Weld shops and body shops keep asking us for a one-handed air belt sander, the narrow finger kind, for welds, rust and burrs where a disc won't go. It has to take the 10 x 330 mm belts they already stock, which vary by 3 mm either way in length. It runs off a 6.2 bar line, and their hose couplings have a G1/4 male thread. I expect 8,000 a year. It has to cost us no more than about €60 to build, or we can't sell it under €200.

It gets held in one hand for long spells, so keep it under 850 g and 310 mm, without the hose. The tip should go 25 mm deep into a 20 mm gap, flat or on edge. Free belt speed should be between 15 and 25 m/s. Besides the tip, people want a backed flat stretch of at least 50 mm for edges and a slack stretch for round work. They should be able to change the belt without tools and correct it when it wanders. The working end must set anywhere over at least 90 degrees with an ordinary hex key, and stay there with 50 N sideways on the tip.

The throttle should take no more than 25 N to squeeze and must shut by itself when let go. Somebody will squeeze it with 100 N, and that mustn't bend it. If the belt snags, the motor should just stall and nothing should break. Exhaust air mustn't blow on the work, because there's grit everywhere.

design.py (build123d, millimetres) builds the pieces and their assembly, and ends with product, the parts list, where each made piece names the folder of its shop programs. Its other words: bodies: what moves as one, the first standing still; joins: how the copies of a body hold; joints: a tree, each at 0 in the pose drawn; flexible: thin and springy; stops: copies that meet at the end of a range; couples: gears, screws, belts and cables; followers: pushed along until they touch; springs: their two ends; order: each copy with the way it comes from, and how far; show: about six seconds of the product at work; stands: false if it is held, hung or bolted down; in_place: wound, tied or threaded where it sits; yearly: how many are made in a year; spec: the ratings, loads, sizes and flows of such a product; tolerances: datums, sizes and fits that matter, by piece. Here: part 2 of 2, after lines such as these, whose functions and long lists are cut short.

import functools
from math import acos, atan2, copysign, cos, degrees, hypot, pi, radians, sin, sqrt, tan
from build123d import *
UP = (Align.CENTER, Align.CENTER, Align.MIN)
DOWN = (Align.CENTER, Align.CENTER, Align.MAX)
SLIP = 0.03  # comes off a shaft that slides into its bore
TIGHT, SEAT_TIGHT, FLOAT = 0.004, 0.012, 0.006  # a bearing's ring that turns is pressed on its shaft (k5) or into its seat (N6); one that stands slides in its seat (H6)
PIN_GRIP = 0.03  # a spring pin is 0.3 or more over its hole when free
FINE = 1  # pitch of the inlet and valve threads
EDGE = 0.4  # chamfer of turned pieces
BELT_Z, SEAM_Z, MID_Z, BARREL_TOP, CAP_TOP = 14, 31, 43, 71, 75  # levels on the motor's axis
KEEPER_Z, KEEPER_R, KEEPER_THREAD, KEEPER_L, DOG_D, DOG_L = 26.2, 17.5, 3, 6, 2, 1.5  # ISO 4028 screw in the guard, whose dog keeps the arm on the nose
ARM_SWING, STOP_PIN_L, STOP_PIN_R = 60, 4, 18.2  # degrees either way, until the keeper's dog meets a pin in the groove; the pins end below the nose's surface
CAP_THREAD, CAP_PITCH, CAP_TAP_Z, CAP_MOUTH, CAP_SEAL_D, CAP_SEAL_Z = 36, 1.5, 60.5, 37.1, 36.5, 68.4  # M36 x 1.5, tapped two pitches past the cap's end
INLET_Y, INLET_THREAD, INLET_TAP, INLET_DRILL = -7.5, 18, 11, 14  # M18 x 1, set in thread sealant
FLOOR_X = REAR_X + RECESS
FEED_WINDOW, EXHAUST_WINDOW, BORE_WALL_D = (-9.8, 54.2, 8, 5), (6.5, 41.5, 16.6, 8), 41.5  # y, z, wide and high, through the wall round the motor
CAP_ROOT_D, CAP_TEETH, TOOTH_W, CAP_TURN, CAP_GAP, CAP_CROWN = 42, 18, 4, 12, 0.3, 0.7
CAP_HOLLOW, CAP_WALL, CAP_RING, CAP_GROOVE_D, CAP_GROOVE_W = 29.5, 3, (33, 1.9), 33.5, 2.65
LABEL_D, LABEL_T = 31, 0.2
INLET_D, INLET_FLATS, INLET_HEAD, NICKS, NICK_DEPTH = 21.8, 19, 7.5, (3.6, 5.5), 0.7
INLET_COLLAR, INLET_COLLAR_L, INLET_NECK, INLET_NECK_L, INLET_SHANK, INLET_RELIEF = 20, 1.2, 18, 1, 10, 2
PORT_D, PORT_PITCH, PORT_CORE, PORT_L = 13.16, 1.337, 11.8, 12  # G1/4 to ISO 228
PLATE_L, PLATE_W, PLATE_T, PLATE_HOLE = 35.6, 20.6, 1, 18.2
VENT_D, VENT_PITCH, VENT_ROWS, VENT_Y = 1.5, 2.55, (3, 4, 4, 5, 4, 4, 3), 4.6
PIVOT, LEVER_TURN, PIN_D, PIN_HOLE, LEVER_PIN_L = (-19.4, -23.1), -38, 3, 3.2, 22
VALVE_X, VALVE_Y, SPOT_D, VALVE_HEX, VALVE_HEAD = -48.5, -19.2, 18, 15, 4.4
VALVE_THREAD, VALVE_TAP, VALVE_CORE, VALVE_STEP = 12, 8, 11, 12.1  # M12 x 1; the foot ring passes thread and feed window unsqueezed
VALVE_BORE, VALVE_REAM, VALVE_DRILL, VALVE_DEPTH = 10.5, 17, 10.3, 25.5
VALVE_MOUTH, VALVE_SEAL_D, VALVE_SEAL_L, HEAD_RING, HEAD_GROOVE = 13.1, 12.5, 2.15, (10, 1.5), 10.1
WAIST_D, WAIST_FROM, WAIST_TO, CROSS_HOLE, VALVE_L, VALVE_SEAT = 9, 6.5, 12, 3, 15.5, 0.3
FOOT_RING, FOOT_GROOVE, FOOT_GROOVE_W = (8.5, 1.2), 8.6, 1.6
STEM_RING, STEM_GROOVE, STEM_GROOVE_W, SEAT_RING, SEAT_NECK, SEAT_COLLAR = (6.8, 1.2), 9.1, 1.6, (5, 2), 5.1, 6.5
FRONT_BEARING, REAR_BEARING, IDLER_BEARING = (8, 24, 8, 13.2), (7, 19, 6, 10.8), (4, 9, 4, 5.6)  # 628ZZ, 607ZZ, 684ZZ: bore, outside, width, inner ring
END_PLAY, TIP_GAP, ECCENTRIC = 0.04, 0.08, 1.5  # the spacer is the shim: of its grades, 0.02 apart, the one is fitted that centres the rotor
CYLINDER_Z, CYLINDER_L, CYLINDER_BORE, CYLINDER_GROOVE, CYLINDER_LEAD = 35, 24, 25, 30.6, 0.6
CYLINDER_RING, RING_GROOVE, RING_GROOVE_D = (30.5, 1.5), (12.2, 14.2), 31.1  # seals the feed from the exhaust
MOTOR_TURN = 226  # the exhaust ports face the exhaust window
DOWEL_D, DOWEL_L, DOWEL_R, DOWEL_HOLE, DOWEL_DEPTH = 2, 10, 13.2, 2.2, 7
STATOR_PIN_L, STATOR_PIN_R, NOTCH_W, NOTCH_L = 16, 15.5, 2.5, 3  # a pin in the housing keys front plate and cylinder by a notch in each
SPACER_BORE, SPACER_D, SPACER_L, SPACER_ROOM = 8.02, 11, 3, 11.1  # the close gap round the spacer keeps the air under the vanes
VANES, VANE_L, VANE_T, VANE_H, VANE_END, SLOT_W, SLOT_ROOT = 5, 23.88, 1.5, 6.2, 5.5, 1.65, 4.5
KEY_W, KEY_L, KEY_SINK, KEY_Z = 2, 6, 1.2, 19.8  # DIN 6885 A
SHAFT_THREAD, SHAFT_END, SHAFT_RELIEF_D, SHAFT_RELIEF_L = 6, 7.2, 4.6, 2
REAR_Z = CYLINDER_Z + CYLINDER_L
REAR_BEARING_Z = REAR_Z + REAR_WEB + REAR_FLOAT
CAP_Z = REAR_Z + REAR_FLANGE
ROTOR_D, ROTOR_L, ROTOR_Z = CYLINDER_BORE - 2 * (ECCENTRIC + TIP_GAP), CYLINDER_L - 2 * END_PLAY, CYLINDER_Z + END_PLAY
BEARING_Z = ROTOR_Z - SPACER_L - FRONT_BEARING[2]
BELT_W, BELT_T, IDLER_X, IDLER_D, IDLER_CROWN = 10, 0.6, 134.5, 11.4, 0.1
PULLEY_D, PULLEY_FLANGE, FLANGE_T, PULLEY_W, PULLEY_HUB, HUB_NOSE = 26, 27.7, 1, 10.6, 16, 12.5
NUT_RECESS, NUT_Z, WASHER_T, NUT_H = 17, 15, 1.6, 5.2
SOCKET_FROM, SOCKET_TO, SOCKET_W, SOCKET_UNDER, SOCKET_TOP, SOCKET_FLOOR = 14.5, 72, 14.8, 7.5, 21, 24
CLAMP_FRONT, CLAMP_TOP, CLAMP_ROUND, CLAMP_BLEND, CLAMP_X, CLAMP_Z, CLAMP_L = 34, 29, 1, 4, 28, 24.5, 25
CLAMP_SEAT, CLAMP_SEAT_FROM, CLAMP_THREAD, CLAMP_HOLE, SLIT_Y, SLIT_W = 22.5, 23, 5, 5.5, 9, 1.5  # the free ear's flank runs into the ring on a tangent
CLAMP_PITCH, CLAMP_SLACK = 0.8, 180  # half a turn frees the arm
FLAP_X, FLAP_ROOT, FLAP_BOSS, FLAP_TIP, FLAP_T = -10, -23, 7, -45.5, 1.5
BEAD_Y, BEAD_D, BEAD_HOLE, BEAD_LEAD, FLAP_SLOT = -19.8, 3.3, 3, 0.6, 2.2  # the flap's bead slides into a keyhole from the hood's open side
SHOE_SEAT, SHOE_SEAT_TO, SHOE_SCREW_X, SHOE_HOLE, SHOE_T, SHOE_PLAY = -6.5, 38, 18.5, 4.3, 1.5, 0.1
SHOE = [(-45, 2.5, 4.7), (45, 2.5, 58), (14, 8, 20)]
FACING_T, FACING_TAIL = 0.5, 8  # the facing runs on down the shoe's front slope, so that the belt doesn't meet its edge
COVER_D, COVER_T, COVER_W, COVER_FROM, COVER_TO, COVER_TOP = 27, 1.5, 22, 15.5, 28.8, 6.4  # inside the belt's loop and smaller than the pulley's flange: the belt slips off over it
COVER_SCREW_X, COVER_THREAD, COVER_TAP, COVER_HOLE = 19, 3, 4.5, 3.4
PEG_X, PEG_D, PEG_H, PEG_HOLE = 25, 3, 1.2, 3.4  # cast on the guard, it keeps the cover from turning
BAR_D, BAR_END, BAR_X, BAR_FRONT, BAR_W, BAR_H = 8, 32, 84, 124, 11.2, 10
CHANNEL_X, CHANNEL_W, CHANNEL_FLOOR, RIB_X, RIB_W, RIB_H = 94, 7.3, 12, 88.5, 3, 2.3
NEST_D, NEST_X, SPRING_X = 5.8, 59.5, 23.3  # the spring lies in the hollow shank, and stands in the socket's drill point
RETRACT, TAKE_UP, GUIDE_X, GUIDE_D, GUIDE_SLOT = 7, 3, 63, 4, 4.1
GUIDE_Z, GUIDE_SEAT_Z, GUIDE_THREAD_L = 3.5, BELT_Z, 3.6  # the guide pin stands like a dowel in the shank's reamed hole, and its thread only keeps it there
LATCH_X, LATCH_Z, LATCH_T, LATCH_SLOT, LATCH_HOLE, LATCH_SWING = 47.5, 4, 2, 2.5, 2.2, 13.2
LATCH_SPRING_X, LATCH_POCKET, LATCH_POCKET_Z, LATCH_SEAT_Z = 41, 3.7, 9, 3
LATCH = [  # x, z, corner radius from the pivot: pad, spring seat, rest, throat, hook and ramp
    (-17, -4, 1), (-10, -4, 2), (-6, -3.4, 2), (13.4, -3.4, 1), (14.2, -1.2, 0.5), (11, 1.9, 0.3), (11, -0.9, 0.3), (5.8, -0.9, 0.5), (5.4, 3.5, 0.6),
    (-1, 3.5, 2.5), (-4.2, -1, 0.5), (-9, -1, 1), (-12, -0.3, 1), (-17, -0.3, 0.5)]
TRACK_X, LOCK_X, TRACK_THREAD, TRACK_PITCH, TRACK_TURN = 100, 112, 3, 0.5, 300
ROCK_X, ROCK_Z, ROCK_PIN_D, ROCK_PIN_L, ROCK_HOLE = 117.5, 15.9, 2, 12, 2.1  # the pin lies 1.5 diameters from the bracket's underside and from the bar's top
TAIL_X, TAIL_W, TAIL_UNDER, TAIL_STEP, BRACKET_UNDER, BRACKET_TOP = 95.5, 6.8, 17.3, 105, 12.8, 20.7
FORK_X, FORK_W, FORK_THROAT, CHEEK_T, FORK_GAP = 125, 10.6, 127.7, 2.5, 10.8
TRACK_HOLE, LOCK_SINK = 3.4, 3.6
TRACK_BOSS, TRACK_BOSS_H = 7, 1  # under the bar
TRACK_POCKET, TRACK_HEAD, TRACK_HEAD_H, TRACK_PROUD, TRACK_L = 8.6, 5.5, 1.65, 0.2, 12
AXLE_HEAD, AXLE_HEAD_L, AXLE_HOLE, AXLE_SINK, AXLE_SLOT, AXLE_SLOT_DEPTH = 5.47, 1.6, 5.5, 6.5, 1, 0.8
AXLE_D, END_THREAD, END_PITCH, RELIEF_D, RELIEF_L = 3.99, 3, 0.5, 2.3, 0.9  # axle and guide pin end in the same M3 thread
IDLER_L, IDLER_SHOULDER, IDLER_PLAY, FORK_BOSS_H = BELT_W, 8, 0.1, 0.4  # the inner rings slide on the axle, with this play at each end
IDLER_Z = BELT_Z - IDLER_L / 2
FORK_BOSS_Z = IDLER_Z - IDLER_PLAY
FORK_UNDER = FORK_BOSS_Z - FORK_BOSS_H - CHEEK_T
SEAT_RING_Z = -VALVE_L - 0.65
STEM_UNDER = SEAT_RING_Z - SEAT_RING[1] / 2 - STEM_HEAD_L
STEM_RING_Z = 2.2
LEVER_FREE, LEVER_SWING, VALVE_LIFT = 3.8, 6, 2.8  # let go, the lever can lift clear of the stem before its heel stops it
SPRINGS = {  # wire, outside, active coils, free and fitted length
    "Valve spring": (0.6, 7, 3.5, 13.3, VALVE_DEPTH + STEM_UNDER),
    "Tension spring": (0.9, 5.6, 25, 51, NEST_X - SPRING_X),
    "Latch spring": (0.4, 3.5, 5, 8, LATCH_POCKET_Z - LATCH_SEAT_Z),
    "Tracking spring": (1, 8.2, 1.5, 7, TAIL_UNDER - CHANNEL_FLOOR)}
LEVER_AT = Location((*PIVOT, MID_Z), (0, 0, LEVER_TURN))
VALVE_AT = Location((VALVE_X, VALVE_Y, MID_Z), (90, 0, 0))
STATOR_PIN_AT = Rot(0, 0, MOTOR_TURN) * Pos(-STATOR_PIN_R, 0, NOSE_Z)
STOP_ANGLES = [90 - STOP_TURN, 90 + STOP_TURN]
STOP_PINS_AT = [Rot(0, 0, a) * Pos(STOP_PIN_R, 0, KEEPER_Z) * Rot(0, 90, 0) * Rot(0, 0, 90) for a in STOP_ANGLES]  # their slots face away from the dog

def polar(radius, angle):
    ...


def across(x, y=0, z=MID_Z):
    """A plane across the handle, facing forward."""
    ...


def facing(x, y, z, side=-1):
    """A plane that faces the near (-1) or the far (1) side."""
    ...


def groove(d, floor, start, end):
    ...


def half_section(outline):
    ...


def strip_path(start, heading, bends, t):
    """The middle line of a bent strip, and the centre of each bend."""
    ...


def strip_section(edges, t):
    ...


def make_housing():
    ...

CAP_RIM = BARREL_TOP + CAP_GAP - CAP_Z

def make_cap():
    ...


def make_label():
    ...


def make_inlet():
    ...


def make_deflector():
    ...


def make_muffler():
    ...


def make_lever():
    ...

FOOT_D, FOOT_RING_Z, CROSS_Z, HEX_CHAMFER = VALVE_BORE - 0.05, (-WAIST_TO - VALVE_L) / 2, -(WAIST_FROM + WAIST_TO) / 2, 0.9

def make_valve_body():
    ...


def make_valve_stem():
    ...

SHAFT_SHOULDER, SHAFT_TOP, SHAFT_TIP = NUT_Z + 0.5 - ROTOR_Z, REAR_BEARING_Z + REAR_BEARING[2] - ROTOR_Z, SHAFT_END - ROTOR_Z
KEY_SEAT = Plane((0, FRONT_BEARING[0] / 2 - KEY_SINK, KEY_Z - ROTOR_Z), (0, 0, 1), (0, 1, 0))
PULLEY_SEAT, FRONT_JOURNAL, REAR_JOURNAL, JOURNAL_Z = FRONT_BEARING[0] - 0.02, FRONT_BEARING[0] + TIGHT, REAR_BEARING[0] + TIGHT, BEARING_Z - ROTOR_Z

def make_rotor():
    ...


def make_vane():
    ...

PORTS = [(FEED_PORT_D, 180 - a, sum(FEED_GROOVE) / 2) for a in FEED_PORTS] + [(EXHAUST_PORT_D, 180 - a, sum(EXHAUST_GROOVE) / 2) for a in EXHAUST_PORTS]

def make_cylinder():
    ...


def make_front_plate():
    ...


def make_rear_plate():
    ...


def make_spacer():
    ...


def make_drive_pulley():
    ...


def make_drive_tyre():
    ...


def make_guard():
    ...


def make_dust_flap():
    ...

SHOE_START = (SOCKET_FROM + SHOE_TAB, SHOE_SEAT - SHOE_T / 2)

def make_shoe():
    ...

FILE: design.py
def make_shoe_facing():
    """Graphite cloth, stuck over the shoe's flat and round both its ends."""
    start = strip_path(SHOE_START, 0, SHOE, SHOE_T)[0][1] @ 1 + Vector(polar((SHOE_T + FACING_T) / 2, SHOE[0][0] - 90))
    bends = [(angle, radius + SHOE_T, straight) for (angle, radius, _), straight in zip(SHOE[1:], (SHOE[1][2], FACING_TAIL))]
    with BuildPart() as facing:
        for face in strip_section(strip_path(start, SHOE[0][0], bends, FACING_T)[0], FACING_T):
            extrude(face, BELT_W / 2, both=True)
    return facing.part

def make_pulley_cover():
    with BuildPart() as cover:
        with BuildSketch() as outline:
            Circle(COVER_D / 2)
            Rectangle(COVER_TO, COVER_W, align=(Align.MIN, Align.CENTER))
            fillet(outline.vertices().group_by(Axis.X)[-1], 4)
            with Locations((COVER_SCREW_X, 0)):
                Circle(COVER_HOLE / 2, mode=Mode.SUBTRACT)
            with Locations((PEG_X, 0)):
                Circle(PEG_HOLE / 2, mode=Mode.SUBTRACT)
        extrude(amount=COVER_T)
    return cover.part


def make_latch():
    with BuildPart() as latch:
        with BuildSketch() as blank:
            Polygon([corner[:2] for corner in LATCH], align=None)
            for x, y, radius in LATCH:
                fillet(blank.vertices().sort_by_distance((x, y, 0))[0], radius)
            Circle(LATCH_HOLE / 2, mode=Mode.SUBTRACT)
        extrude(amount=LATCH_T / 2, both=True)
    return latch.part


def bar_head():
    """The channel that carries the nose bracket, as cast. The bar's origin is the root of its shank."""
    with BuildPart() as head:
        with BuildSketch():
            Rectangle(BAR_FRONT - BAR_X, BAR_W, align=(Align.MIN, Align.CENTER))
            x, y = RIB_X - BAR_X, -BAR_W / 2
            Polygon((x - RIB_W, y), (x - RIB_W / 2, y - RIB_H), (x, y - RIB_H), (x, y), align=None)
        extrude(amount=BAR_H / 2, both=True)
        chamfer(head.faces().sort_by(Axis.Z)[0].edges() + head.faces().sort_by(Axis.Z)[-1].edges(), 0.3)
        with Locations((TRACK_X - BAR_X, 0, -BAR_H / 2)):
            Cylinder(TRACK_BOSS / 2, TRACK_BOSS_H, align=DOWN)
        with BuildSketch(Plane.XY.offset(CHANNEL_FLOOR - BELT_Z)):
            with Locations((CHANNEL_X - BAR_X, 0)):
                RectangleRounded(BAR_FRONT - BAR_X, CHANNEL_W, 0.8, align=(Align.MIN, Align.CENTER))
            with Locations((TRACK_X - BAR_X, 0)):
                Circle(TRACK_POCKET / 2)
        extrude(amount=BAR_H, mode=Mode.SUBTRACT)
    return head.part


def make_tension_bar():
    with BuildPart() as bar:
        add(bar_head())
        d, end = BAR_D - 0.05, BAR_END - BAR_X
        revolve(Rot(0, 90, 0) * half_section([(0, 0), (d, 0), (d, end, EDGE), (NEST_D, end), (NEST_D, NEST_X - BAR_X), (0, NEST_X - BAR_X)]), Axis.X)
        with Locations((GUIDE_X - BAR_X, 0, GUIDE_SEAT_Z - BELT_Z)):
            Cylinder(GUIDE_D / 2, BAR_D, align=DOWN, mode=Mode.SUBTRACT)
        for hole, place in ((END_THREAD, Pos(GUIDE_X - BAR_X, 0)), (TRACK_THREAD, Pos(TRACK_X - BAR_X, 0)), (ROCK_PIN_D, facing(ROCK_X - BAR_X, 0, ROCK_Z - BELT_Z))):
            with Locations(place):
                Cylinder(hole / 2, 2 * BAR_W, mode=Mode.SUBTRACT)
    return bar.part


def bracket_blank():
    """Tail and fork, as cast. The bracket's origin is on the idler's axis, level with the belt's middle."""
    with BuildPart() as blank:
        with Locations((-IDLER_X, 0, -BELT_Z)):
            with Locations((FORK_X, 0, BRACKET_TOP)):
                Box(FORK_X - TAIL_X, TAIL_W, BRACKET_TOP - TAIL_UNDER, align=(Align.MAX, Align.CENTER, Align.MAX))
                Box(FORK_X - TAIL_STEP, TAIL_W, BRACKET_TOP - BRACKET_UNDER, align=(Align.MAX, Align.CENTER, Align.MAX))
                Box(IDLER_X - FORK_X, FORK_W, BRACKET_TOP - FORK_UNDER, align=(Align.MIN, Align.CENTER, Align.MAX))
            with Locations((IDLER_X, 0, FORK_UNDER)):
                Cylinder(FORK_W / 2, BRACKET_TOP - FORK_UNDER, align=UP)
            with Locations((FORK_THROAT, 0, FORK_UNDER + CHEEK_T)):
                Box(2 * FORK_W, FORK_W, FORK_GAP, align=(Align.MIN, Align.CENTER, Align.MIN), mode=Mode.SUBTRACT)
            with Locations((IDLER_X, 0, FORK_BOSS_Z)):
                Cylinder(AXLE_HOLE / 2, FORK_BOSS_H, align=DOWN)
        fillet(blank.edges().filter_by(Axis.Z).group_by(Axis.X)[0], 1.2)
        chamfer(blank.faces().sort_by(Axis.Z)[-1].edges(), 0.3)
    return blank.part


TRACK_SINK = TRACK_HEAD - 2 * (TRACK_PROUD - TRACK_HEAD_H + (TRACK_HEAD - 3) / 2)


def make_nose_bracket():
    top = BRACKET_TOP - BELT_Z
    with BuildPart() as bracket:
        add(bracket_blank())
        for x, d, sink, depth in ((TRACK_X, TRACK_HOLE, TRACK_SINK, 8), (LOCK_X, TRACK_THREAD, LOCK_SINK, 9), (IDLER_X, AXLE_HOLE, AXLE_SINK, 4)):
            with Locations((x - IDLER_X, 0, top)):
                CounterSinkHole(d / 2, sink / 2, depth, 90)
        Cylinder(END_THREAD / 2, BELT_Z, align=DOWN, mode=Mode.SUBTRACT)
        with Locations(facing(ROCK_X - IDLER_X, 0, ROCK_Z - BELT_Z)):
            Cylinder(ROCK_HOLE / 2, FORK_W, mode=Mode.SUBTRACT)
    return bracket.part


IDLER_SEAT = IDLER_BEARING[1] - SEAT_TIGHT

def make_idler():
    with BuildPart() as idler:
        with BuildSketch(Plane.XZ):
            with BuildLine():
                rim, bore = IDLER_D / 2 - IDLER_CROWN, IDLER_SEAT / 2
                seat = [(rim, 0), (bore + 0.2, 0), (bore, 0.2), (bore, IDLER_BEARING[2]), (IDLER_SHOULDER / 2, IDLER_BEARING[2])]
                ThreePointArc((rim, 0), (IDLER_D / 2, IDLER_L / 2), (rim, IDLER_L))
                Polyline(*seat, *((r, IDLER_L - z) for r, z in reversed(seat)))
            make_face()
        revolve(axis=Axis.Z)
    return idler.part


def threaded_end(length):
    """The thread and relief under a shoulder at z = 0."""
    return [(0, -length), (END_THREAD, -length, 0.3), *groove(END_THREAD, RELIEF_D, -RELIEF_L, 0)[:3]]


AXLE_NECK, GUIDE_L = IDLER_L + 2 * IDLER_PLAY, GUIDE_SEAT_Z - GUIDE_Z
AXLE = [*threaded_end(FORK_BOSS_H + CHEEK_T), (AXLE_D, 0, 0.1), (AXLE_D, AXLE_NECK), (AXLE_HEAD, AXLE_NECK), (AXLE_HEAD, AXLE_NECK + AXLE_HEAD_L, 0.3), (0, AXLE_NECK + AXLE_HEAD_L)]
GUIDE = [*threaded_end(GUIDE_THREAD_L), (GUIDE_D - SLIP, 0, 0.1), (GUIDE_D - SLIP, GUIDE_L, 0.2), (0, GUIDE_L)]


def slotted_screw(outline):
    with BuildPart() as screw:
        revolve(half_section(outline), Axis.Z)
        with Locations((0, 0, outline[-1][1])):
            Box(2 * AXLE_HEAD, AXLE_SLOT, AXLE_SLOT_DEPTH, align=DOWN, mode=Mode.SUBTRACT)
    return screw.part


def make_idler_axle():
    return slotted_screw(AXLE)


def make_guide_pin():
    return slotted_screw(GUIDE)


def make_spring(name):
    wire, outside, _, _, fitted = SPRINGS[name]
    with BuildPart() as spring:
        Cylinder(outside / 2, fitted, align=UP)
        Hole(outside / 2 - wire)
    return spring.part


# Bought parts
def make_belt():
    """The belt lies round the drive pulley, the shoe's two outer bends and the idler."""
    bends = strip_path(SHOE_START, 0, SHOE, SHOE_T)[1]
    wheels = [(Vector(), PULLEY_D / 2), *((c, b[1] + SHOE_T + FACING_T) for c, b in zip(bends[1:], SHOE[1:])), (Vector(IDLER_X, 0), IDLER_D / 2)]
    pairs = list(zip(wheels, wheels[1:] + wheels[:1]))
    normals = [degrees(atan2((b - a).Y, (b - a).X) - acos((r - s) / (b - a).length)) for (a, r), (b, s) in pairs]
    with BuildPart() as belt:
        with BuildSketch():
            for grown, mode in ((BELT_T, Mode.ADD), (0, Mode.SUBTRACT)):
                with BuildLine():
                    for k, ((a, r), (b, s)) in enumerate(pairs):
                        CenterArc(a, r + grown, normals[k - 1], (normals[k] - normals[k - 1]) % 360)
                        Line(a + Vector(polar(r + grown, normals[k])), b + Vector(polar(s + grown, normals[k])))
                make_face(mode=mode)
        extrude(amount=BELT_W / 2, both=True)
    return belt.part


def make_bearing_rings(size):
    # Balls, cage and shields are drawn solid with the outer ring
    bore, outside, width, ring = size
    with BuildPart() as inner:
        revolve(half_section([(bore, 0, 0.2), (ring, 0), (ring, width), (bore, width, 0.2)]), Axis.Z)
    with BuildPart() as outer:
        revolve(half_section([(ring + 0.1, 0), (outside, 0, 0.3), (outside, width, 0.3), (ring + 0.1, width)]), Axis.Z)
    return inner.part, outer.part


def make_o_ring(size):
    with BuildPart() as ring:
        Torus(sum(size) / 2, size[1] / 2)
    return ring.part


def make_spring_pin(d, length):
    """ISO 8752, as fitted: it springs against the wall of a hole of its nominal size."""
    with BuildPart() as pin:
        Cylinder((d + PIN_GRIP) / 2, length, align=DOWN)
        chamfer(pin.edges().filter_by(GeomType.CIRCLE), 0.2 * d, 0.1 * d)
        Hole(0.3 * d)
        Box(0.12 * d, d, length, align=(Align.CENTER, Align.MAX, Align.MAX), mode=Mode.SUBTRACT)
    return pin.part


def make_grooved_pin(d, length):
    """ISO 8740, as fitted: its three ridges, left out, grip a drilled hole."""
    with BuildPart() as pin:
        Cylinder((d + PIN_GRIP) / 2, length, align=UP)
        chamfer(pin.edges().filter_by(GeomType.CIRCLE), 0.1 * d)
    return pin.part


def make_key():
    with BuildPart() as key:
        with BuildSketch():
            SlotOverall(KEY_L, KEY_W)
        extrude(amount=KEY_W)
        chamfer(key.edges().filter_by(Plane.XY), 0.2)
    return key.part


def make_screw(d, length, head, socket=0, cross=0):
    """A shank under the given half section of the head, with a hexagon socket or a cross recess."""
    top = head[0][1]
    with BuildPart() as screw:
        revolve(half_section([*head, (d, -length, 0.12 * d), (0, -length)]), Axis.Z)
        with BuildSketch(Plane.XY.offset(top)):
            if socket:
                RegularPolygon(socket / 2, 6, major_radius=False)
            else:
                Rectangle(cross, cross / 4)
                Rectangle(cross / 4, cross)
        extrude(amount=-0.5 * d, mode=Mode.SUBTRACT)
    return screw.part


def make_keeper_screw():
    with BuildPart() as screw:
        add(make_screw(KEEPER_THREAD, KEEPER_L - DOG_L, [(0, 0), (KEEPER_THREAD, 0)], socket=1.5))
        with Locations((0, 0, -KEEPER_L)):
            Cylinder(DOG_D / 2, DOG_L, align=UP)
    return screw.part


def make_nut():
    with BuildPart() as nut:
        with BuildSketch():
            RegularPolygon(5, 6, major_radius=False)
        extrude(amount=NUT_H)
        revolve(half_section([(SHAFT_THREAD, 0), (11.6, 0, 0.7), (11.6, NUT_H, 0.7), (SHAFT_THREAD, NUT_H)]), Axis.Z, mode=Mode.INTERSECT)
    return nut.part

def make_washer():
    with BuildPart() as washer:
        Cylinder(6, WASHER_T, align=UP)
        Hole(3.2)
    return washer.part


def vane_reach(angle):
    """How far from the rotor's axis the vane at this angle meets the bore."""
    along, aside = polar(ECCENTRIC, MOTOR_TURN - angle)
    return along + sqrt((CYLINDER_BORE / 2) ** 2 - (abs(aside) + VANE_T / 2) ** 2)


VANE_ANGLES = [360 * k / VANES for k in range(VANES)]

if __name__ == "__main__":
    vane = make_vane()
    front_rings, rear_rings, idler_rings = map(make_bearing_rings, (FRONT_BEARING, REAR_BEARING, IDLER_BEARING))
    idler_seats = [Pos(IDLER_X, 0, z) for z in (IDLER_Z, IDLER_Z + IDLER_L - IDLER_BEARING[2])]
    clamp_screw = make_screw(5, CLAMP_L, [(0, 5), (8.5, 5, 0.4), (8.5, 0), (5, 0)], socket=4)
    shoe_screw = make_screw(4, 8, [(0, 3.1), (4.9, 3.1), (8, 1.4), (8, 0), (4, 0)], cross=4)
    cover_screw = make_screw(3, 5, [(0, 2.4), (3.4, 2.4), (5.6, 1.1), (5.6, 0), (3, 0)], cross=3)
    tracking_screw = make_screw(3, TRACK_L, [(0, 0), (TRACK_HEAD, 0), (TRACK_HEAD, (TRACK_HEAD - 3) / 2 - TRACK_HEAD_H), (3, -TRACK_HEAD_H)], cross=3)
    lock_screw = make_screw(3, 6, [(0, 0), (3, 0)], socket=1.5)
    assembly = Compound(children=[
        Location() * make_housing(),  # Housing
        Pos(0, 0, CAP_Z) * Rot(0, 0, CAP_TURN) * make_cap(),  # Cap
        Pos(0, 0, CAP_Z + CAP_RIM - CAP_GROOVE_W / 2 - 0.2) * make_o_ring(CAP_RING),  # Cap ring
        Pos(0, 0, CAP_TOP - LABEL_T) * make_label(),  # Label
        Pos(FLOOR_X - PLATE_T, INLET_Y, MID_Z) * Rot(0, -90, 0) * make_inlet(),  # Inlet
        Location(across(FLOOR_X - PLATE_T)) * make_deflector(),  # Deflector
        Location(across(FLOOR_X)) * make_muffler(),  # Muffler
        LEVER_AT * make_lever(),  # Lever
        LEVER_AT * Pos(0, 0, LEVER_PIN_L / 2) * make_spring_pin(PIN_D, LEVER_PIN_L),  # Lever pin
        VALVE_AT * Rot(0, 0, 30) * make_valve_body(),  # Valve body
        VALVE_AT * Pos(0, 0, -VALVE_SEAL_L / 2) * make_o_ring(HEAD_RING),  # Valve head ring
        VALVE_AT * Pos(0, 0, FOOT_RING_Z) * make_o_ring(FOOT_RING),  # Valve foot ring
        VALVE_AT * make_valve_stem(),  # Valve stem
        VALVE_AT * Pos(0, 0, STEM_RING_Z) * make_o_ring(STEM_RING),  # Stem ring
        VALVE_AT * Pos(0, 0, SEAT_RING_Z) * make_o_ring(SEAT_RING),  # Seat ring
        VALVE_AT * Pos(0, 0, -VALVE_DEPTH) * make_spring("Valve spring"),  # Valve spring
        Pos(0, 0, ROTOR_Z) * make_rotor(),  # Rotor
        *[Rot(0, 0, a) * Location(Plane((vane_reach(a), 0, ROTOR_Z + ROTOR_L / 2), (0, 0, 1), (0, 1, 0))) * vane for a in VANE_ANGLES],  # Vane
        Pos(0, 0, CYLINDER_Z) * Rot(0, 0, MOTOR_TURN) * make_cylinder(),  # Cylinder
        Pos(0, 0, CYLINDER_Z + sum(RING_GROOVE) / 2) * make_o_ring(CYLINDER_RING),  # Cylinder ring
        Pos(*polar(-DOWEL_R, MOTOR_TURN), REAR_Z - DOWEL_DEPTH + DOWEL_L) * make_spring_pin(DOWEL_D, DOWEL_L),  # Cylinder pin
        Pos(0, 0, CYLINDER_Z) * Rot(0, 0, MOTOR_TURN) * Rot(180, 0, 0) * make_front_plate(),  # Front plate
        STATOR_PIN_AT * make_grooved_pin(DOWEL_D, STATOR_PIN_L),  # Stator pin
        *[place * make_spring_pin(DOWEL_D, STOP_PIN_L) for place in STOP_PINS_AT],  # Stop pin
        Pos(0, 0, REAR_Z) * Rot(0, 0, MOTOR_TURN) * make_rear_plate(),  # Rear plate
        Pos(0, 0, ROTOR_Z - SPACER_L) * make_spacer(),  # Spacer
        Pos(0, 0, BEARING_Z) * front_rings[0],  # Front bearing inner ring
        Pos(0, 0, BEARING_Z) * front_rings[1],  # Front bearing outer ring
        Pos(0, 0, REAR_BEARING_Z) * rear_rings[0],  # Rear bearing inner ring
        Pos(0, 0, REAR_BEARING_Z) * rear_rings[1],  # Rear bearing outer ring
        Pos(0, 0, ROTOR_Z) * Location(KEY_SEAT) * make_key(),  # Key
        Pos(0, 0, BELT_Z) * Rot(0, 0, 90) * make_drive_pulley(),  # Drive pulley
        Pos(0, 0, BELT_Z) * Rot(0, 0, 90) * make_drive_tyre(),  # Drive tyre
        Pos(0, 0, NUT_Z - WASHER_T) * make_washer(),  # Pulley washer
        Pos(0, 0, NUT_Z - WASHER_T - NUT_H) * make_nut(),  # Pulley nut
        Location() * make_guard(),  # Guard
        Location(facing(CLAMP_X, CLAMP_SEAT, CLAMP_Z, 1)) * clamp_screw,  # Clamp screw
        Location(facing(0, KEEPER_R + KEEPER_L, KEEPER_Z, 1)) * make_keeper_screw(),  # Keeper screw
        Pos(FLAP_X, BEAD_Y, BELT_Z) * Rot(0, 0, -90) * make_dust_flap(),  # Dust flap
        Pos(0, 0, BELT_Z) * make_shoe(),  # Shoe
        Location(facing(SHOE_SCREW_X, SHOE_SEAT - SHOE_T, BELT_Z)) * shoe_screw,  # Shoe screw
        Pos(0, 0, BELT_Z) * make_shoe_facing(),  # Shoe facing
        Pos(0, 0, COVER_TOP - COVER_T) * make_pulley_cover(),  # Pulley cover
        Pos(COVER_SCREW_X, 0, COVER_TOP - COVER_T) * Rot(180, 0, 0) * cover_screw,  # Cover screw
        Location(facing(LATCH_X, 0, LATCH_Z)) * make_latch(),  # Latch
        Location(facing(LATCH_X, -DOWEL_L / 2, LATCH_Z)) * make_spring_pin(DOWEL_D, DOWEL_L),  # Latch pin
        Pos(LATCH_SPRING_X, 0, LATCH_SEAT_Z) * make_spring("Latch spring"),  # Latch spring
        Pos(SPRING_X, 0, BELT_Z) * Rot(0, 90, 0) * make_spring("Tension spring"),  # Tension spring
        Pos(BAR_X, 0, BELT_Z) * make_tension_bar(),  # Tension bar
        Pos(GUIDE_X, 0, GUIDE_SEAT_Z) * Rot(180, 0, 90) * make_guide_pin(),  # Guide pin
        Pos(IDLER_X, 0, BELT_Z) * make_nose_bracket(),  # Nose bracket
        Location(facing(ROCK_X, -ROCK_PIN_L / 2, ROCK_Z)) * make_spring_pin(ROCK_PIN_D, ROCK_PIN_L),  # Bracket pin
        Pos(TRACK_X, 0, CHANNEL_FLOOR) * make_spring("Tracking spring"),  # Tracking spring
        Pos(TRACK_X, 0, BRACKET_TOP + TRACK_PROUD) * Rot(0, 0, 45) * tracking_screw,  # Tracking screw
        Pos(LOCK_X, 0, CHANNEL_FLOOR + 6) * lock_screw,  # Lock screw
        Pos(IDLER_X, 0, IDLER_Z) * make_idler(),  # Idler
        *[seat * idler_rings[0] for seat in idler_seats],  # Idler bearing inner ring
        *[seat * idler_rings[1] for seat in idler_seats],  # Idler bearing outer ring
        Pos(IDLER_X, 0, FORK_BOSS_Z) * make_idler_axle(),  # Idler axle
        Pos(0, 0, BELT_Z) * make_belt(),  # Belt
    ])


def made(name, material, finish, **more):
    return {name: {"folder": name.lower().replace(" ", "_"), "material": material, "finish": finish, **more}}


def thread(male, d, pitch, start, end):
    return {"male": male, "d": d, "pitch": pitch, "from": start, "to": end}


def o_ring(size):
    return {"bought": "ORING {}x{}".format(*size), "material": "rubber NBR", "finish": "black rubber"}


def spring_pin(d, length):
    shear = {2: 2.82, 3: 6.32}[d]
    return {"bought": f"slotted spring pin ISO 8752 {d} x {length}, heavy duty, {shear} kN", "material": "spring steel", "finish": "blackened steel", "flexible": True}


def copies(*names):
    return [name if name[-1].isdigit() else name + "-1" for name in names]


def put(names, way, travel):
    return {"put": [name if name[0] == "@" else copies(name)[0] for name in names.split(", ")], "from": way, "travel": travel}


def into_groove(name):
    # An O-ring is whole: it is stretched over its piece, or folded into a bore
    return {"put": copies(name), "in_place": "opened"}


def joint(name, kind, on, moves, at, axis, **more):
    return {"name": name, "type": kind, "on": on, "moves": moves, "at": at, "axis": axis, **more}


GREY, FREE_CUTTING, CASE_STEEL = "#6c6c6c paint", "free-cutting steel 11SMnPb30", "case-hardening steel 16MnCr5"
ABOVE, BELOW, NEAR, FAR, AHEAD, BEHIND = [0, 0, 1], [0, 0, -1], [0, -1, 0], [0, 1, 0], [1, 0, 0], [-1, 0, 0]
VANE_NAMES = [f"Vane-{k + 1}" for k in range(VANES)]
valve_point = lambda z: [VALVE_X, VALVE_Y - z, MID_Z]

product = {
    "name": "Air belt sander, 10 x 330",
    "yearly": 8000,
    "pieces": {
        # The A356 castings are solution treated and aged to T6, which their steps leave out
        **made("Housing", "aluminium A356", GREY, threads=[
            thread(False, CAP_THREAD, CAP_PITCH, [0, 0, CAP_SEAL_Z], [0, 0, CAP_TAP_Z]),
            thread(False, INLET_THREAD, FINE, [FLOOR_X, INLET_Y, MID_Z], [FLOOR_X + INLET_TAP, INLET_Y, MID_Z]),
            thread(False, VALVE_THREAD, FINE, valve_point(-VALVE_SEAL_L), valve_point(-VALVE_TAP))]),
        **made("Cap", "aluminium A380", GREY, threads=[thread(True, CAP_THREAD, CAP_PITCH, [0, 0, 0], [0, 0, CAP_RIM - CAP_GROOVE_W])]),
        **made("Label", "PVC", "black plastic"),

        **made("Inlet", FREE_CUTTING, "blackened steel", threads=[thread(True, INLET_THREAD, FINE, [0, 0, -INLET_RELIEF], [0, 0, -INLET_SHANK]),
                                                                  thread(False, PORT_D, PORT_PITCH, [0, 0, INLET_HEAD], [0, 0, INLET_HEAD - PORT_L])]),
        **made("Deflector", "steel DC01", GREY),
        **made("Muffler", "foam", "dark grey foam"),  # reticulated, 20 pores an inch: the air spreads through it to all the vents
        **made("Lever", "steel C45", "chrome"),
        **made("Valve body", FREE_CUTTING, "nickel", threads=[thread(True, VALVE_THREAD, FINE, [0, 0, -VALVE_SEAL_L], [0, 0, -WAIST_FROM])]),
        **made("Valve stem", "stainless steel 303", "stainless steel"),
        **made("Rotor", CASE_STEEL, "bright steel"),
        **made("Vane", "phenolic laminate", "#7a4a22 plastic"),
        **made("Cylinder", CASE_STEEL, "bright steel"),
        **made("Front plate", FREE_CUTTING, "bright steel"),
        **made("Rear plate", FREE_CUTTING, "bright steel"),
        **made("Spacer", FREE_CUTTING, "bright steel"),
        **made("Drive pulley", "aluminium 6061-T6", "black anodised aluminium"),
        **made("Drive tyre", "rubber NBR", "black rubber"),
        **made("Guard", "aluminium A356", GREY),
        **made("Dust flap", "rubber NBR", "black rubber"),
        **made("Shoe", "steel C45", "blackened steel"),
        **made("Pulley cover", "steel DC01", GREY),
        **made("Latch", CASE_STEEL, "blackened steel"),
        **made("Tension bar", "alloy steel 42CrMo4", "dark grey steel", threads=[
            thread(False, END_THREAD, END_PITCH, [GUIDE_X - BAR_X, 0, GUIDE_SEAT_Z - BELT_Z], [GUIDE_X - BAR_X, 0, BAR_D / 2])]),
        **made("Guide pin", "alloy steel 42CrMo4", "blackened steel", threads=[thread(True, END_THREAD, END_PITCH, [0, 0, -GUIDE_THREAD_L], [0, 0, -RELIEF_L])]),
        **made("Nose bracket", "alloy steel 42CrMo4", "blackened steel", threads=[
            thread(False, END_THREAD, END_PITCH, [0, 0, FORK_BOSS_Z - BELT_Z], [0, 0, FORK_UNDER - BELT_Z])]),
        **made("Idler", FREE_CUTTING, "bright steel"),
        **made("Idler axle", FREE_CUTTING, "blackened steel", threads=[thread(True, END_THREAD, END_PITCH, [0, 0, AXLE[0][1]], [0, 0, -RELIEF_L])]),
        **{name: made(name, "spring steel", "oiled spring steel")[name] for name in SPRINGS},
        "Belt": {"bought": "abrasive belt 10 x 330, 80 grit", "material": "fabric", "finish": "#7d4040 fabric", "grams": 3, "flexible": True},
        "Shoe facing": {"bought": "graphite cloth, self-adhesive, 10 x 72 x 0.5", "material": "fabric", "finish": "#303030 fabric", "grams": 0.5, "flexible": True},
        **{f"{place} bearing {ring} ring": {"bought": name, "material": "bearing steel 100Cr6", "finish": "bright steel"}
           for place, name in (("Front", "ball bearing 628ZZ 8 x 24 x 8"), ("Rear", "ball bearing 607ZZ 7 x 19 x 6"), ("Idler", "ball bearing 684ZZ 4 x 9 x 4, clearance C3")) for ring in ("inner", "outer")},
        "Cap ring": o_ring(CAP_RING), "Cylinder ring": o_ring(CYLINDER_RING),
        "Valve head ring": o_ring(HEAD_RING), "Valve foot ring": o_ring(FOOT_RING), "Stem ring": o_ring(STEM_RING), "Seat ring": o_ring(SEAT_RING),
        "Lever pin": spring_pin(PIN_D, LEVER_PIN_L), "Bracket pin": spring_pin(ROCK_PIN_D, ROCK_PIN_L),
        "Cylinder pin": spring_pin(DOWEL_D, DOWEL_L), "Latch pin": spring_pin(DOWEL_D, DOWEL_L), "Stop pin": spring_pin(DOWEL_D, STOP_PIN_L),
        "Stator pin": {"bought": f"grooved pin ISO 8740 {DOWEL_D} x {STATOR_PIN_L}", "material": FREE_CUTTING, "finish": "bright steel"},
        "Keeper screw": {"bought": f"dog-point set screw ISO 4028 M3 x {KEEPER_L}", "material": "bolt steel 23MnB4", "finish": "blackened steel",
                         "threads": [thread(True, KEEPER_THREAD, 0.5, [0, 0, 0], [0, 0, DOG_L - KEEPER_L])]},
        "Key": {"bought": "parallel key DIN6885 A 2 x 2 x 6, steel C45", "material": "steel C45", "finish": "bright steel"},
        "Pulley washer": {"bought": "ISO7089 M6"},
        "Pulley nut": {"bought": "ISO4032 M6"},
        "Clamp screw": {"bought": f"ISO4762 M5x{CLAMP_L}", "finish": "blackened steel"},
        "Shoe screw": {"bought": "ISO7045 M4x8"},
        "Cover screw": {"bought": "ISO7045 M3x5"},
        "Lock screw": {"bought": "ISO4026 M3x6", "finish": "blackened steel"},
        "Tracking screw": {"bought": f"countersunk cross-recess screw ISO 7046 M3 x {TRACK_L}", "material": "bolt steel 23MnB4", "finish": "zinc steel",
                           "threads": [thread(True, TRACK_THREAD, TRACK_PITCH, [0, 0, -TRACK_HEAD_H], [0, 0, -TRACK_L])]}},
    "bodies": {
        "housing": copies("Housing"),
        "lever": copies("Lever"),
        "stem": copies("Valve stem", "Seat ring"),
        "rotor": copies("Rotor", "Spacer", "Front bearing inner ring", "Rear bearing inner ring", "Key", "Drive pulley", "Drive tyre", "Pulley washer", "Pulley nut"),
        **{name.lower(): [name] for name in VANE_NAMES},
        "arm": copies("Guard", "Keeper screw", "Dust flap", "Shoe", "Shoe screw", "Shoe facing", "Pulley cover", "Cover screw", "Latch pin", "Latch spring", "Tension spring", "Belt"),  # the belt runs round
        "clamp screw": copies("Clamp screw"),
        "latch": copies("Latch"),
        "bar": copies("Tension bar", "Guide pin", "Bracket pin", "Tracking spring"),
        "tracking screw": copies("Tracking screw"),
        "bracket": copies("Nose bracket", "Idler axle", "Idler bearing inner ring-1", "Idler bearing inner ring-2"),
        "lock screw": copies("Lock screw"),
        "idler": copies("Idler", "Idler bearing outer ring-1", "Idler bearing outer ring-2")},
    "joins": [[*copies(a, b), how] for a, b, how in (
        ("Inlet", "Housing", "glue"),  # thread sealant
        ("Pulley nut", "Rotor", "glue"), ("Idler axle", "Nose bracket", "glue"), ("Shoe screw", "Guard", "glue"),
        ("Keeper screw", "Guard", "glue"), ("Guide pin", "Tension bar", "glue"), ("Cover screw", "Guard", "glue"),  # these six: thread lock that a tool can undo
        ("Label", "Cap", "glue"), ("Lever pin", "Housing", "press"), ("Cylinder pin", "Cylinder", "press"), ("Stator pin", "Housing", "press"), ("Dust flap", "Guard", "press"),
        ("Stop pin-1", "Housing", "press"), ("Stop pin-2", "Housing", "press"), ("Shoe facing", "Shoe", "glue"),
        ("Latch pin", "Guard", "press"), ("Bracket pin", "Tension bar", "press"), ("Drive tyre", "Drive pulley", "overmould"),
        ("Front bearing inner ring", "Rotor", "press"), ("Rear bearing inner ring", "Rotor", "press"),
        ("Idler bearing outer ring-1", "Idler", "press"), ("Idler bearing outer ring-2", "Idler", "press"))],

    "joints": [
        joint("throttle", "hinge", "housing", "lever", [*PIVOT, MID_Z], BELOW, range=[-LEVER_FREE, LEVER_SWING]),
        joint("valve", "slide", "housing", "stem", valve_point(0), FAR, range=[0, VALVE_LIFT]),  # as far as the lever pushes it; alone, the stem goes on until its spring is solid
        joint("motor", "hinge", "housing", "rotor", [0, 0, ROTOR_Z], BELOW),
        *[joint(name.lower(), "slide", "rotor", name.lower(), [*polar(ROTOR_D / 2, a), ROTOR_Z + ROTOR_L / 2], [*polar(1, a), 0],
                range=[SLOT_ROOT + VANE_H - vane_reach(a), vane_reach(MOTOR_TURN) - vane_reach(a) + 0.05], holds_by="load") for name, a in zip(VANE_NAMES, VANE_ANGLES)],
        joint("swivel", "hinge", "housing", "arm", [0, 0, SEAM_Z], ABOVE, range=[-ARM_SWING, ARM_SWING], holds_by=copies("Guard", "Housing"), after={"clamp": CLAMP_SLACK}),
        joint("clamp", "screw", "arm", "clamp screw", [CLAMP_X, CLAMP_SEAT, CLAMP_Z], FAR, pitch=CLAMP_PITCH, range=[0, 360 * CLAMP_L / CLAMP_PITCH], comes_out=True),
        joint("latch", "hinge", "arm", "latch", [LATCH_X, 0, LATCH_Z], FAR, range=[0, LATCH_SWING]),
        # With no belt the bar runs TAKE_UP further out, to the slot's end. Pushed in, its pin lifts the latch by the ramp; only the release needs a finger
        joint("tension", "slide", "arm", "bar", [SOCKET_TO, 0, BELT_Z], AHEAD, range=[-RETRACT, 0], after={"latch": LATCH_SWING}),
        # Rock and tracking give the range of setting; the screw has no stop and can be taken right out
        joint("rock", "hinge", "bar", "bracket", [ROCK_X, 0, ROCK_Z], FAR, range=[-1.5, 1.5]),
        joint("lock", "screw", "bracket", "lock screw", [LOCK_X, 0, BRACKET_TOP], ABOVE, pitch=TRACK_PITCH, range=[0, 360 * (BRACKET_TOP - CHANNEL_FLOOR) / TRACK_PITCH], comes_out=True),
        joint("tracking", "screw", "bar", "tracking screw", [TRACK_X, 0, BRACKET_TOP], ABOVE, pitch=TRACK_PITCH, range=[-TRACK_TURN, TRACK_TURN], after={"lock": 360}),
        joint("idler", "hinge", "bracket", "idler", [IDLER_X, 0, BELT_Z], BELOW)],
    "stops": [{"joint": name, "at": at, "between": copies(a, b)} for name, at, a, b in (
        ("throttle", -LEVER_FREE, "Lever", "Housing"), ("throttle", LEVER_SWING, "Lever", "Valve body"), ("latch", 0, "Latch", "Guard"), ("latch", LATCH_SWING, "Latch", "Guard"),
        ("swivel", -ARM_SWING, "Keeper screw", "Stop pin-1"), ("swivel", ARM_SWING, "Keeper screw", "Stop pin-2"),
        ("tension", -RETRACT, "Guide pin", "Guard"), ("tension", 0, "Idler", "Belt"))],
    "couples": [{"follows": "idler", "drive": "motor", "between": copies("Idler", "Drive tyre"), "belt": "Belt-1"}],
    "followers": [{"joint": "valve", "between": copies("Valve stem", "Lever"), "toward": -1},
                  {"joint": "rock", "between": copies("Nose bracket", "Tracking screw"), "toward": 1},
                  # No spring: air from the rear plate's groove starts the vanes outward, and their spin keeps them on the bore
                  *[{"joint": name.lower(), "between": [name, "Cylinder-1"], "toward": 1} for name in VANE_NAMES]],
    "springs": [
        {"copy": "Valve spring-1", "from": ["housing", valve_point(-VALVE_DEPTH)], "to": ["stem", valve_point(STEM_UNDER)]},
        {"copy": "Tension spring-1", "from": ["arm", [SPRING_X, 0, BELT_Z]], "to": ["bar", [NEST_X, 0, BELT_Z]]},
        {"copy": "Latch spring-1", "from": ["latch", [LATCH_SPRING_X, 0, LATCH_SEAT_Z]], "to": ["arm", [LATCH_SPRING_X, 0, LATCH_POCKET_Z]]},
        {"copy": "Tracking spring-1", "from": ["bar", [TRACK_X, 0, CHANNEL_FLOOR]], "to": ["bracket", [TRACK_X, 0, TAIL_UNDER]]}],
    "order": [
        put("Housing", ABOVE, 0), put("Stator pin", BELOW, 20),
        *[put(f"Stop pin-{k + 1}", [*polar(1, a), 0], 8) for k, a in enumerate(STOP_ANGLES)],
        {"group": "motor", "steps": [
            put("Rotor", ABOVE, 0), put("Spacer", BELOW, 35), put("Front plate", BELOW, 35), put("Front bearing inner ring, Front bearing outer ring", BELOW, 30),
            put(", ".join(VANE_NAMES), ABOVE, 35), put("Cylinder", ABOVE, 35), into_groove("Cylinder ring"), put("Cylinder pin", ABOVE, 20), put("Rear plate", ABOVE, 15),
            put("Rear bearing inner ring, Rear bearing outer ring", ABOVE, 10)]},
        put("@motor", ABOVE, 70),
        put("Valve spring", NEAR, 30),
        {"group": "stem", "steps": [put("Valve stem", NEAR, 0), into_groove("Seat ring")]},
        {"group": "valve", "steps": [put("Valve body", NEAR, 0), into_groove("Valve head ring"), into_groove("Valve foot ring"), into_groove("Stem ring"), put("@stem", FAR, 25)]},
        put("@valve", NEAR, 25),
        put("Lever", [*polar(1, LEVER_TURN - 90), 0], 15), put("Lever pin", ABOVE, 45),
        put("Muffler", BEHIND, 12), put("Deflector", BEHIND, 5), put("Inlet", BEHIND, 15),
        {"group": "idler", "steps": [put("Idler", ABOVE, 0), put("Idler bearing inner ring-1, Idler bearing outer ring-1", BELOW, 6),
                                     put("Idler bearing inner ring-2, Idler bearing outer ring-2", ABOVE, 6)]},
        {"group": "nose", "steps": [put("Nose bracket", ABOVE, 0), put("@idler", AHEAD, 15), put("Idler axle", ABOVE, 15)]},
        {"group": "bar", "steps": [put("Tension bar", ABOVE, 0), put("Tracking spring", ABOVE, 10), put("@nose", ABOVE, 15), put("Bracket pin", NEAR, 15),
                                   put("Tracking screw", ABOVE, 15), put("Lock screw", ABOVE, 10)]},
        {"group": "arm", "steps": [
            put("Guard", ABOVE, 0), put("Tension spring", AHEAD, 50), put("@bar", AHEAD, 45), put("Guide pin", BELOW, 18), put("Latch spring", BELOW, 10), put("Latch", BELOW, 10),
            put("Latch pin", NEAR, 15), put("Shoe", NEAR, 15), put("Shoe screw", NEAR, 20), put("Shoe facing", NEAR, 15), put("Dust flap", BELOW, 14)]},
        put("@arm", BELOW, 30), put("Keeper screw", FAR, 8), put("Clamp screw", FAR, CLAMP_L + 5),
        {"group": "pulley", "steps": [put("Drive pulley", ABOVE, 0), {"put": ["Drive tyre-1"], "in_place": "poured"}]},
        put("Key", FAR, 3), put("@pulley", BELOW, 25), put("Pulley washer", BELOW, 10), put("Pulley nut", BELOW, 10),  # before the cap covers the shaft's socket
        put("Pulley cover", BELOW, 10), put("Cover screw", BELOW, 10),
        {"group": "cap", "steps": [put("Cap", ABOVE, 0), into_groove("Cap ring")]},
        put("@cap", ABOVE, 12),
        {"put": ["Belt-1"], "in_place": "wound"},  # an endless belt, slipped on from the open side while the bar is latched back
        put("Label", ABOVE, 5)],
    "show": [{"move": {"throttle": LEVER_SWING}, "seconds": 0.7}, {"move": {"motor": 1440}, "seconds": 2.5, "steady": True}, {"move": {"throttle": 0}, "seconds": 0.5},
             {"move": {"clamp": CLAMP_SLACK}, "seconds": 0.3}, {"move": {"swivel": 60}, "seconds": 1}, {"move": {"swivel": 0}, "seconds": 1}, {"move": {"clamp": 0}, "seconds": 0.3}],
    "stands": False,
    "tolerances": {"Rotor": {"features": [{"at": [d / 2, 0, z], "size": "js5"} for d, z in ((FRONT_JOURNAL, JOURNAL_Z / 2), (REAR_JOURNAL, SHAFT_TOP - 2))]},
                   "Idler": {"features": [{"at": [IDLER_SEAT / 2, 0, z], "size": "JS6"} for z in (IDLER_BEARING[2] / 2, IDLER_L - IDLER_BEARING[2] / 2)]}},
    "spec": {
        "size": [280, 73, 75], "grams": 737, "rpm": 15700, "mates": [["Inlet-1", "G1/4"]],
        "work": [{"drive": "throttle", "by": "finger", "out": "valve", "travel": 2.7}],
        "loads": [{"in": "Housing-1", "bar": 6.2}, {"joint": "motor", "newton_metres": 0.6}, {"joint": "throttle", "newtons": 100},
                  {"on": "Idler-1", "newtons": 50, "way": FAR}, {"on": "Shoe-1", "newtons": 50, "way": FAR}],
        "flows": [{"of": "air", "bar": 6.2, "in": [FLOOR_X - INLET_HEAD, INLET_Y, MID_Z], "out": [-BORE_WALL_D / 2, *FEED_WINDOW[:2]],
                   "open": {"throttle": LEVER_SWING}, "shut": {"throttle": 0}, "bore": 4},
                  # The exhaust stands at about 0.5 bar, and at 2.5 with the muffler clogged
                  {"of": "air", "bar": 2.5, "in": [*polar(CYLINDER_GROOVE / 2, MOTOR_TURN + PORTS[-2][1]), CYLINDER_Z + PORTS[-2][2]], "out": [FLOOR_X - PLATE_T, VENT_Y, MID_Z], "bore": 6}]},
}
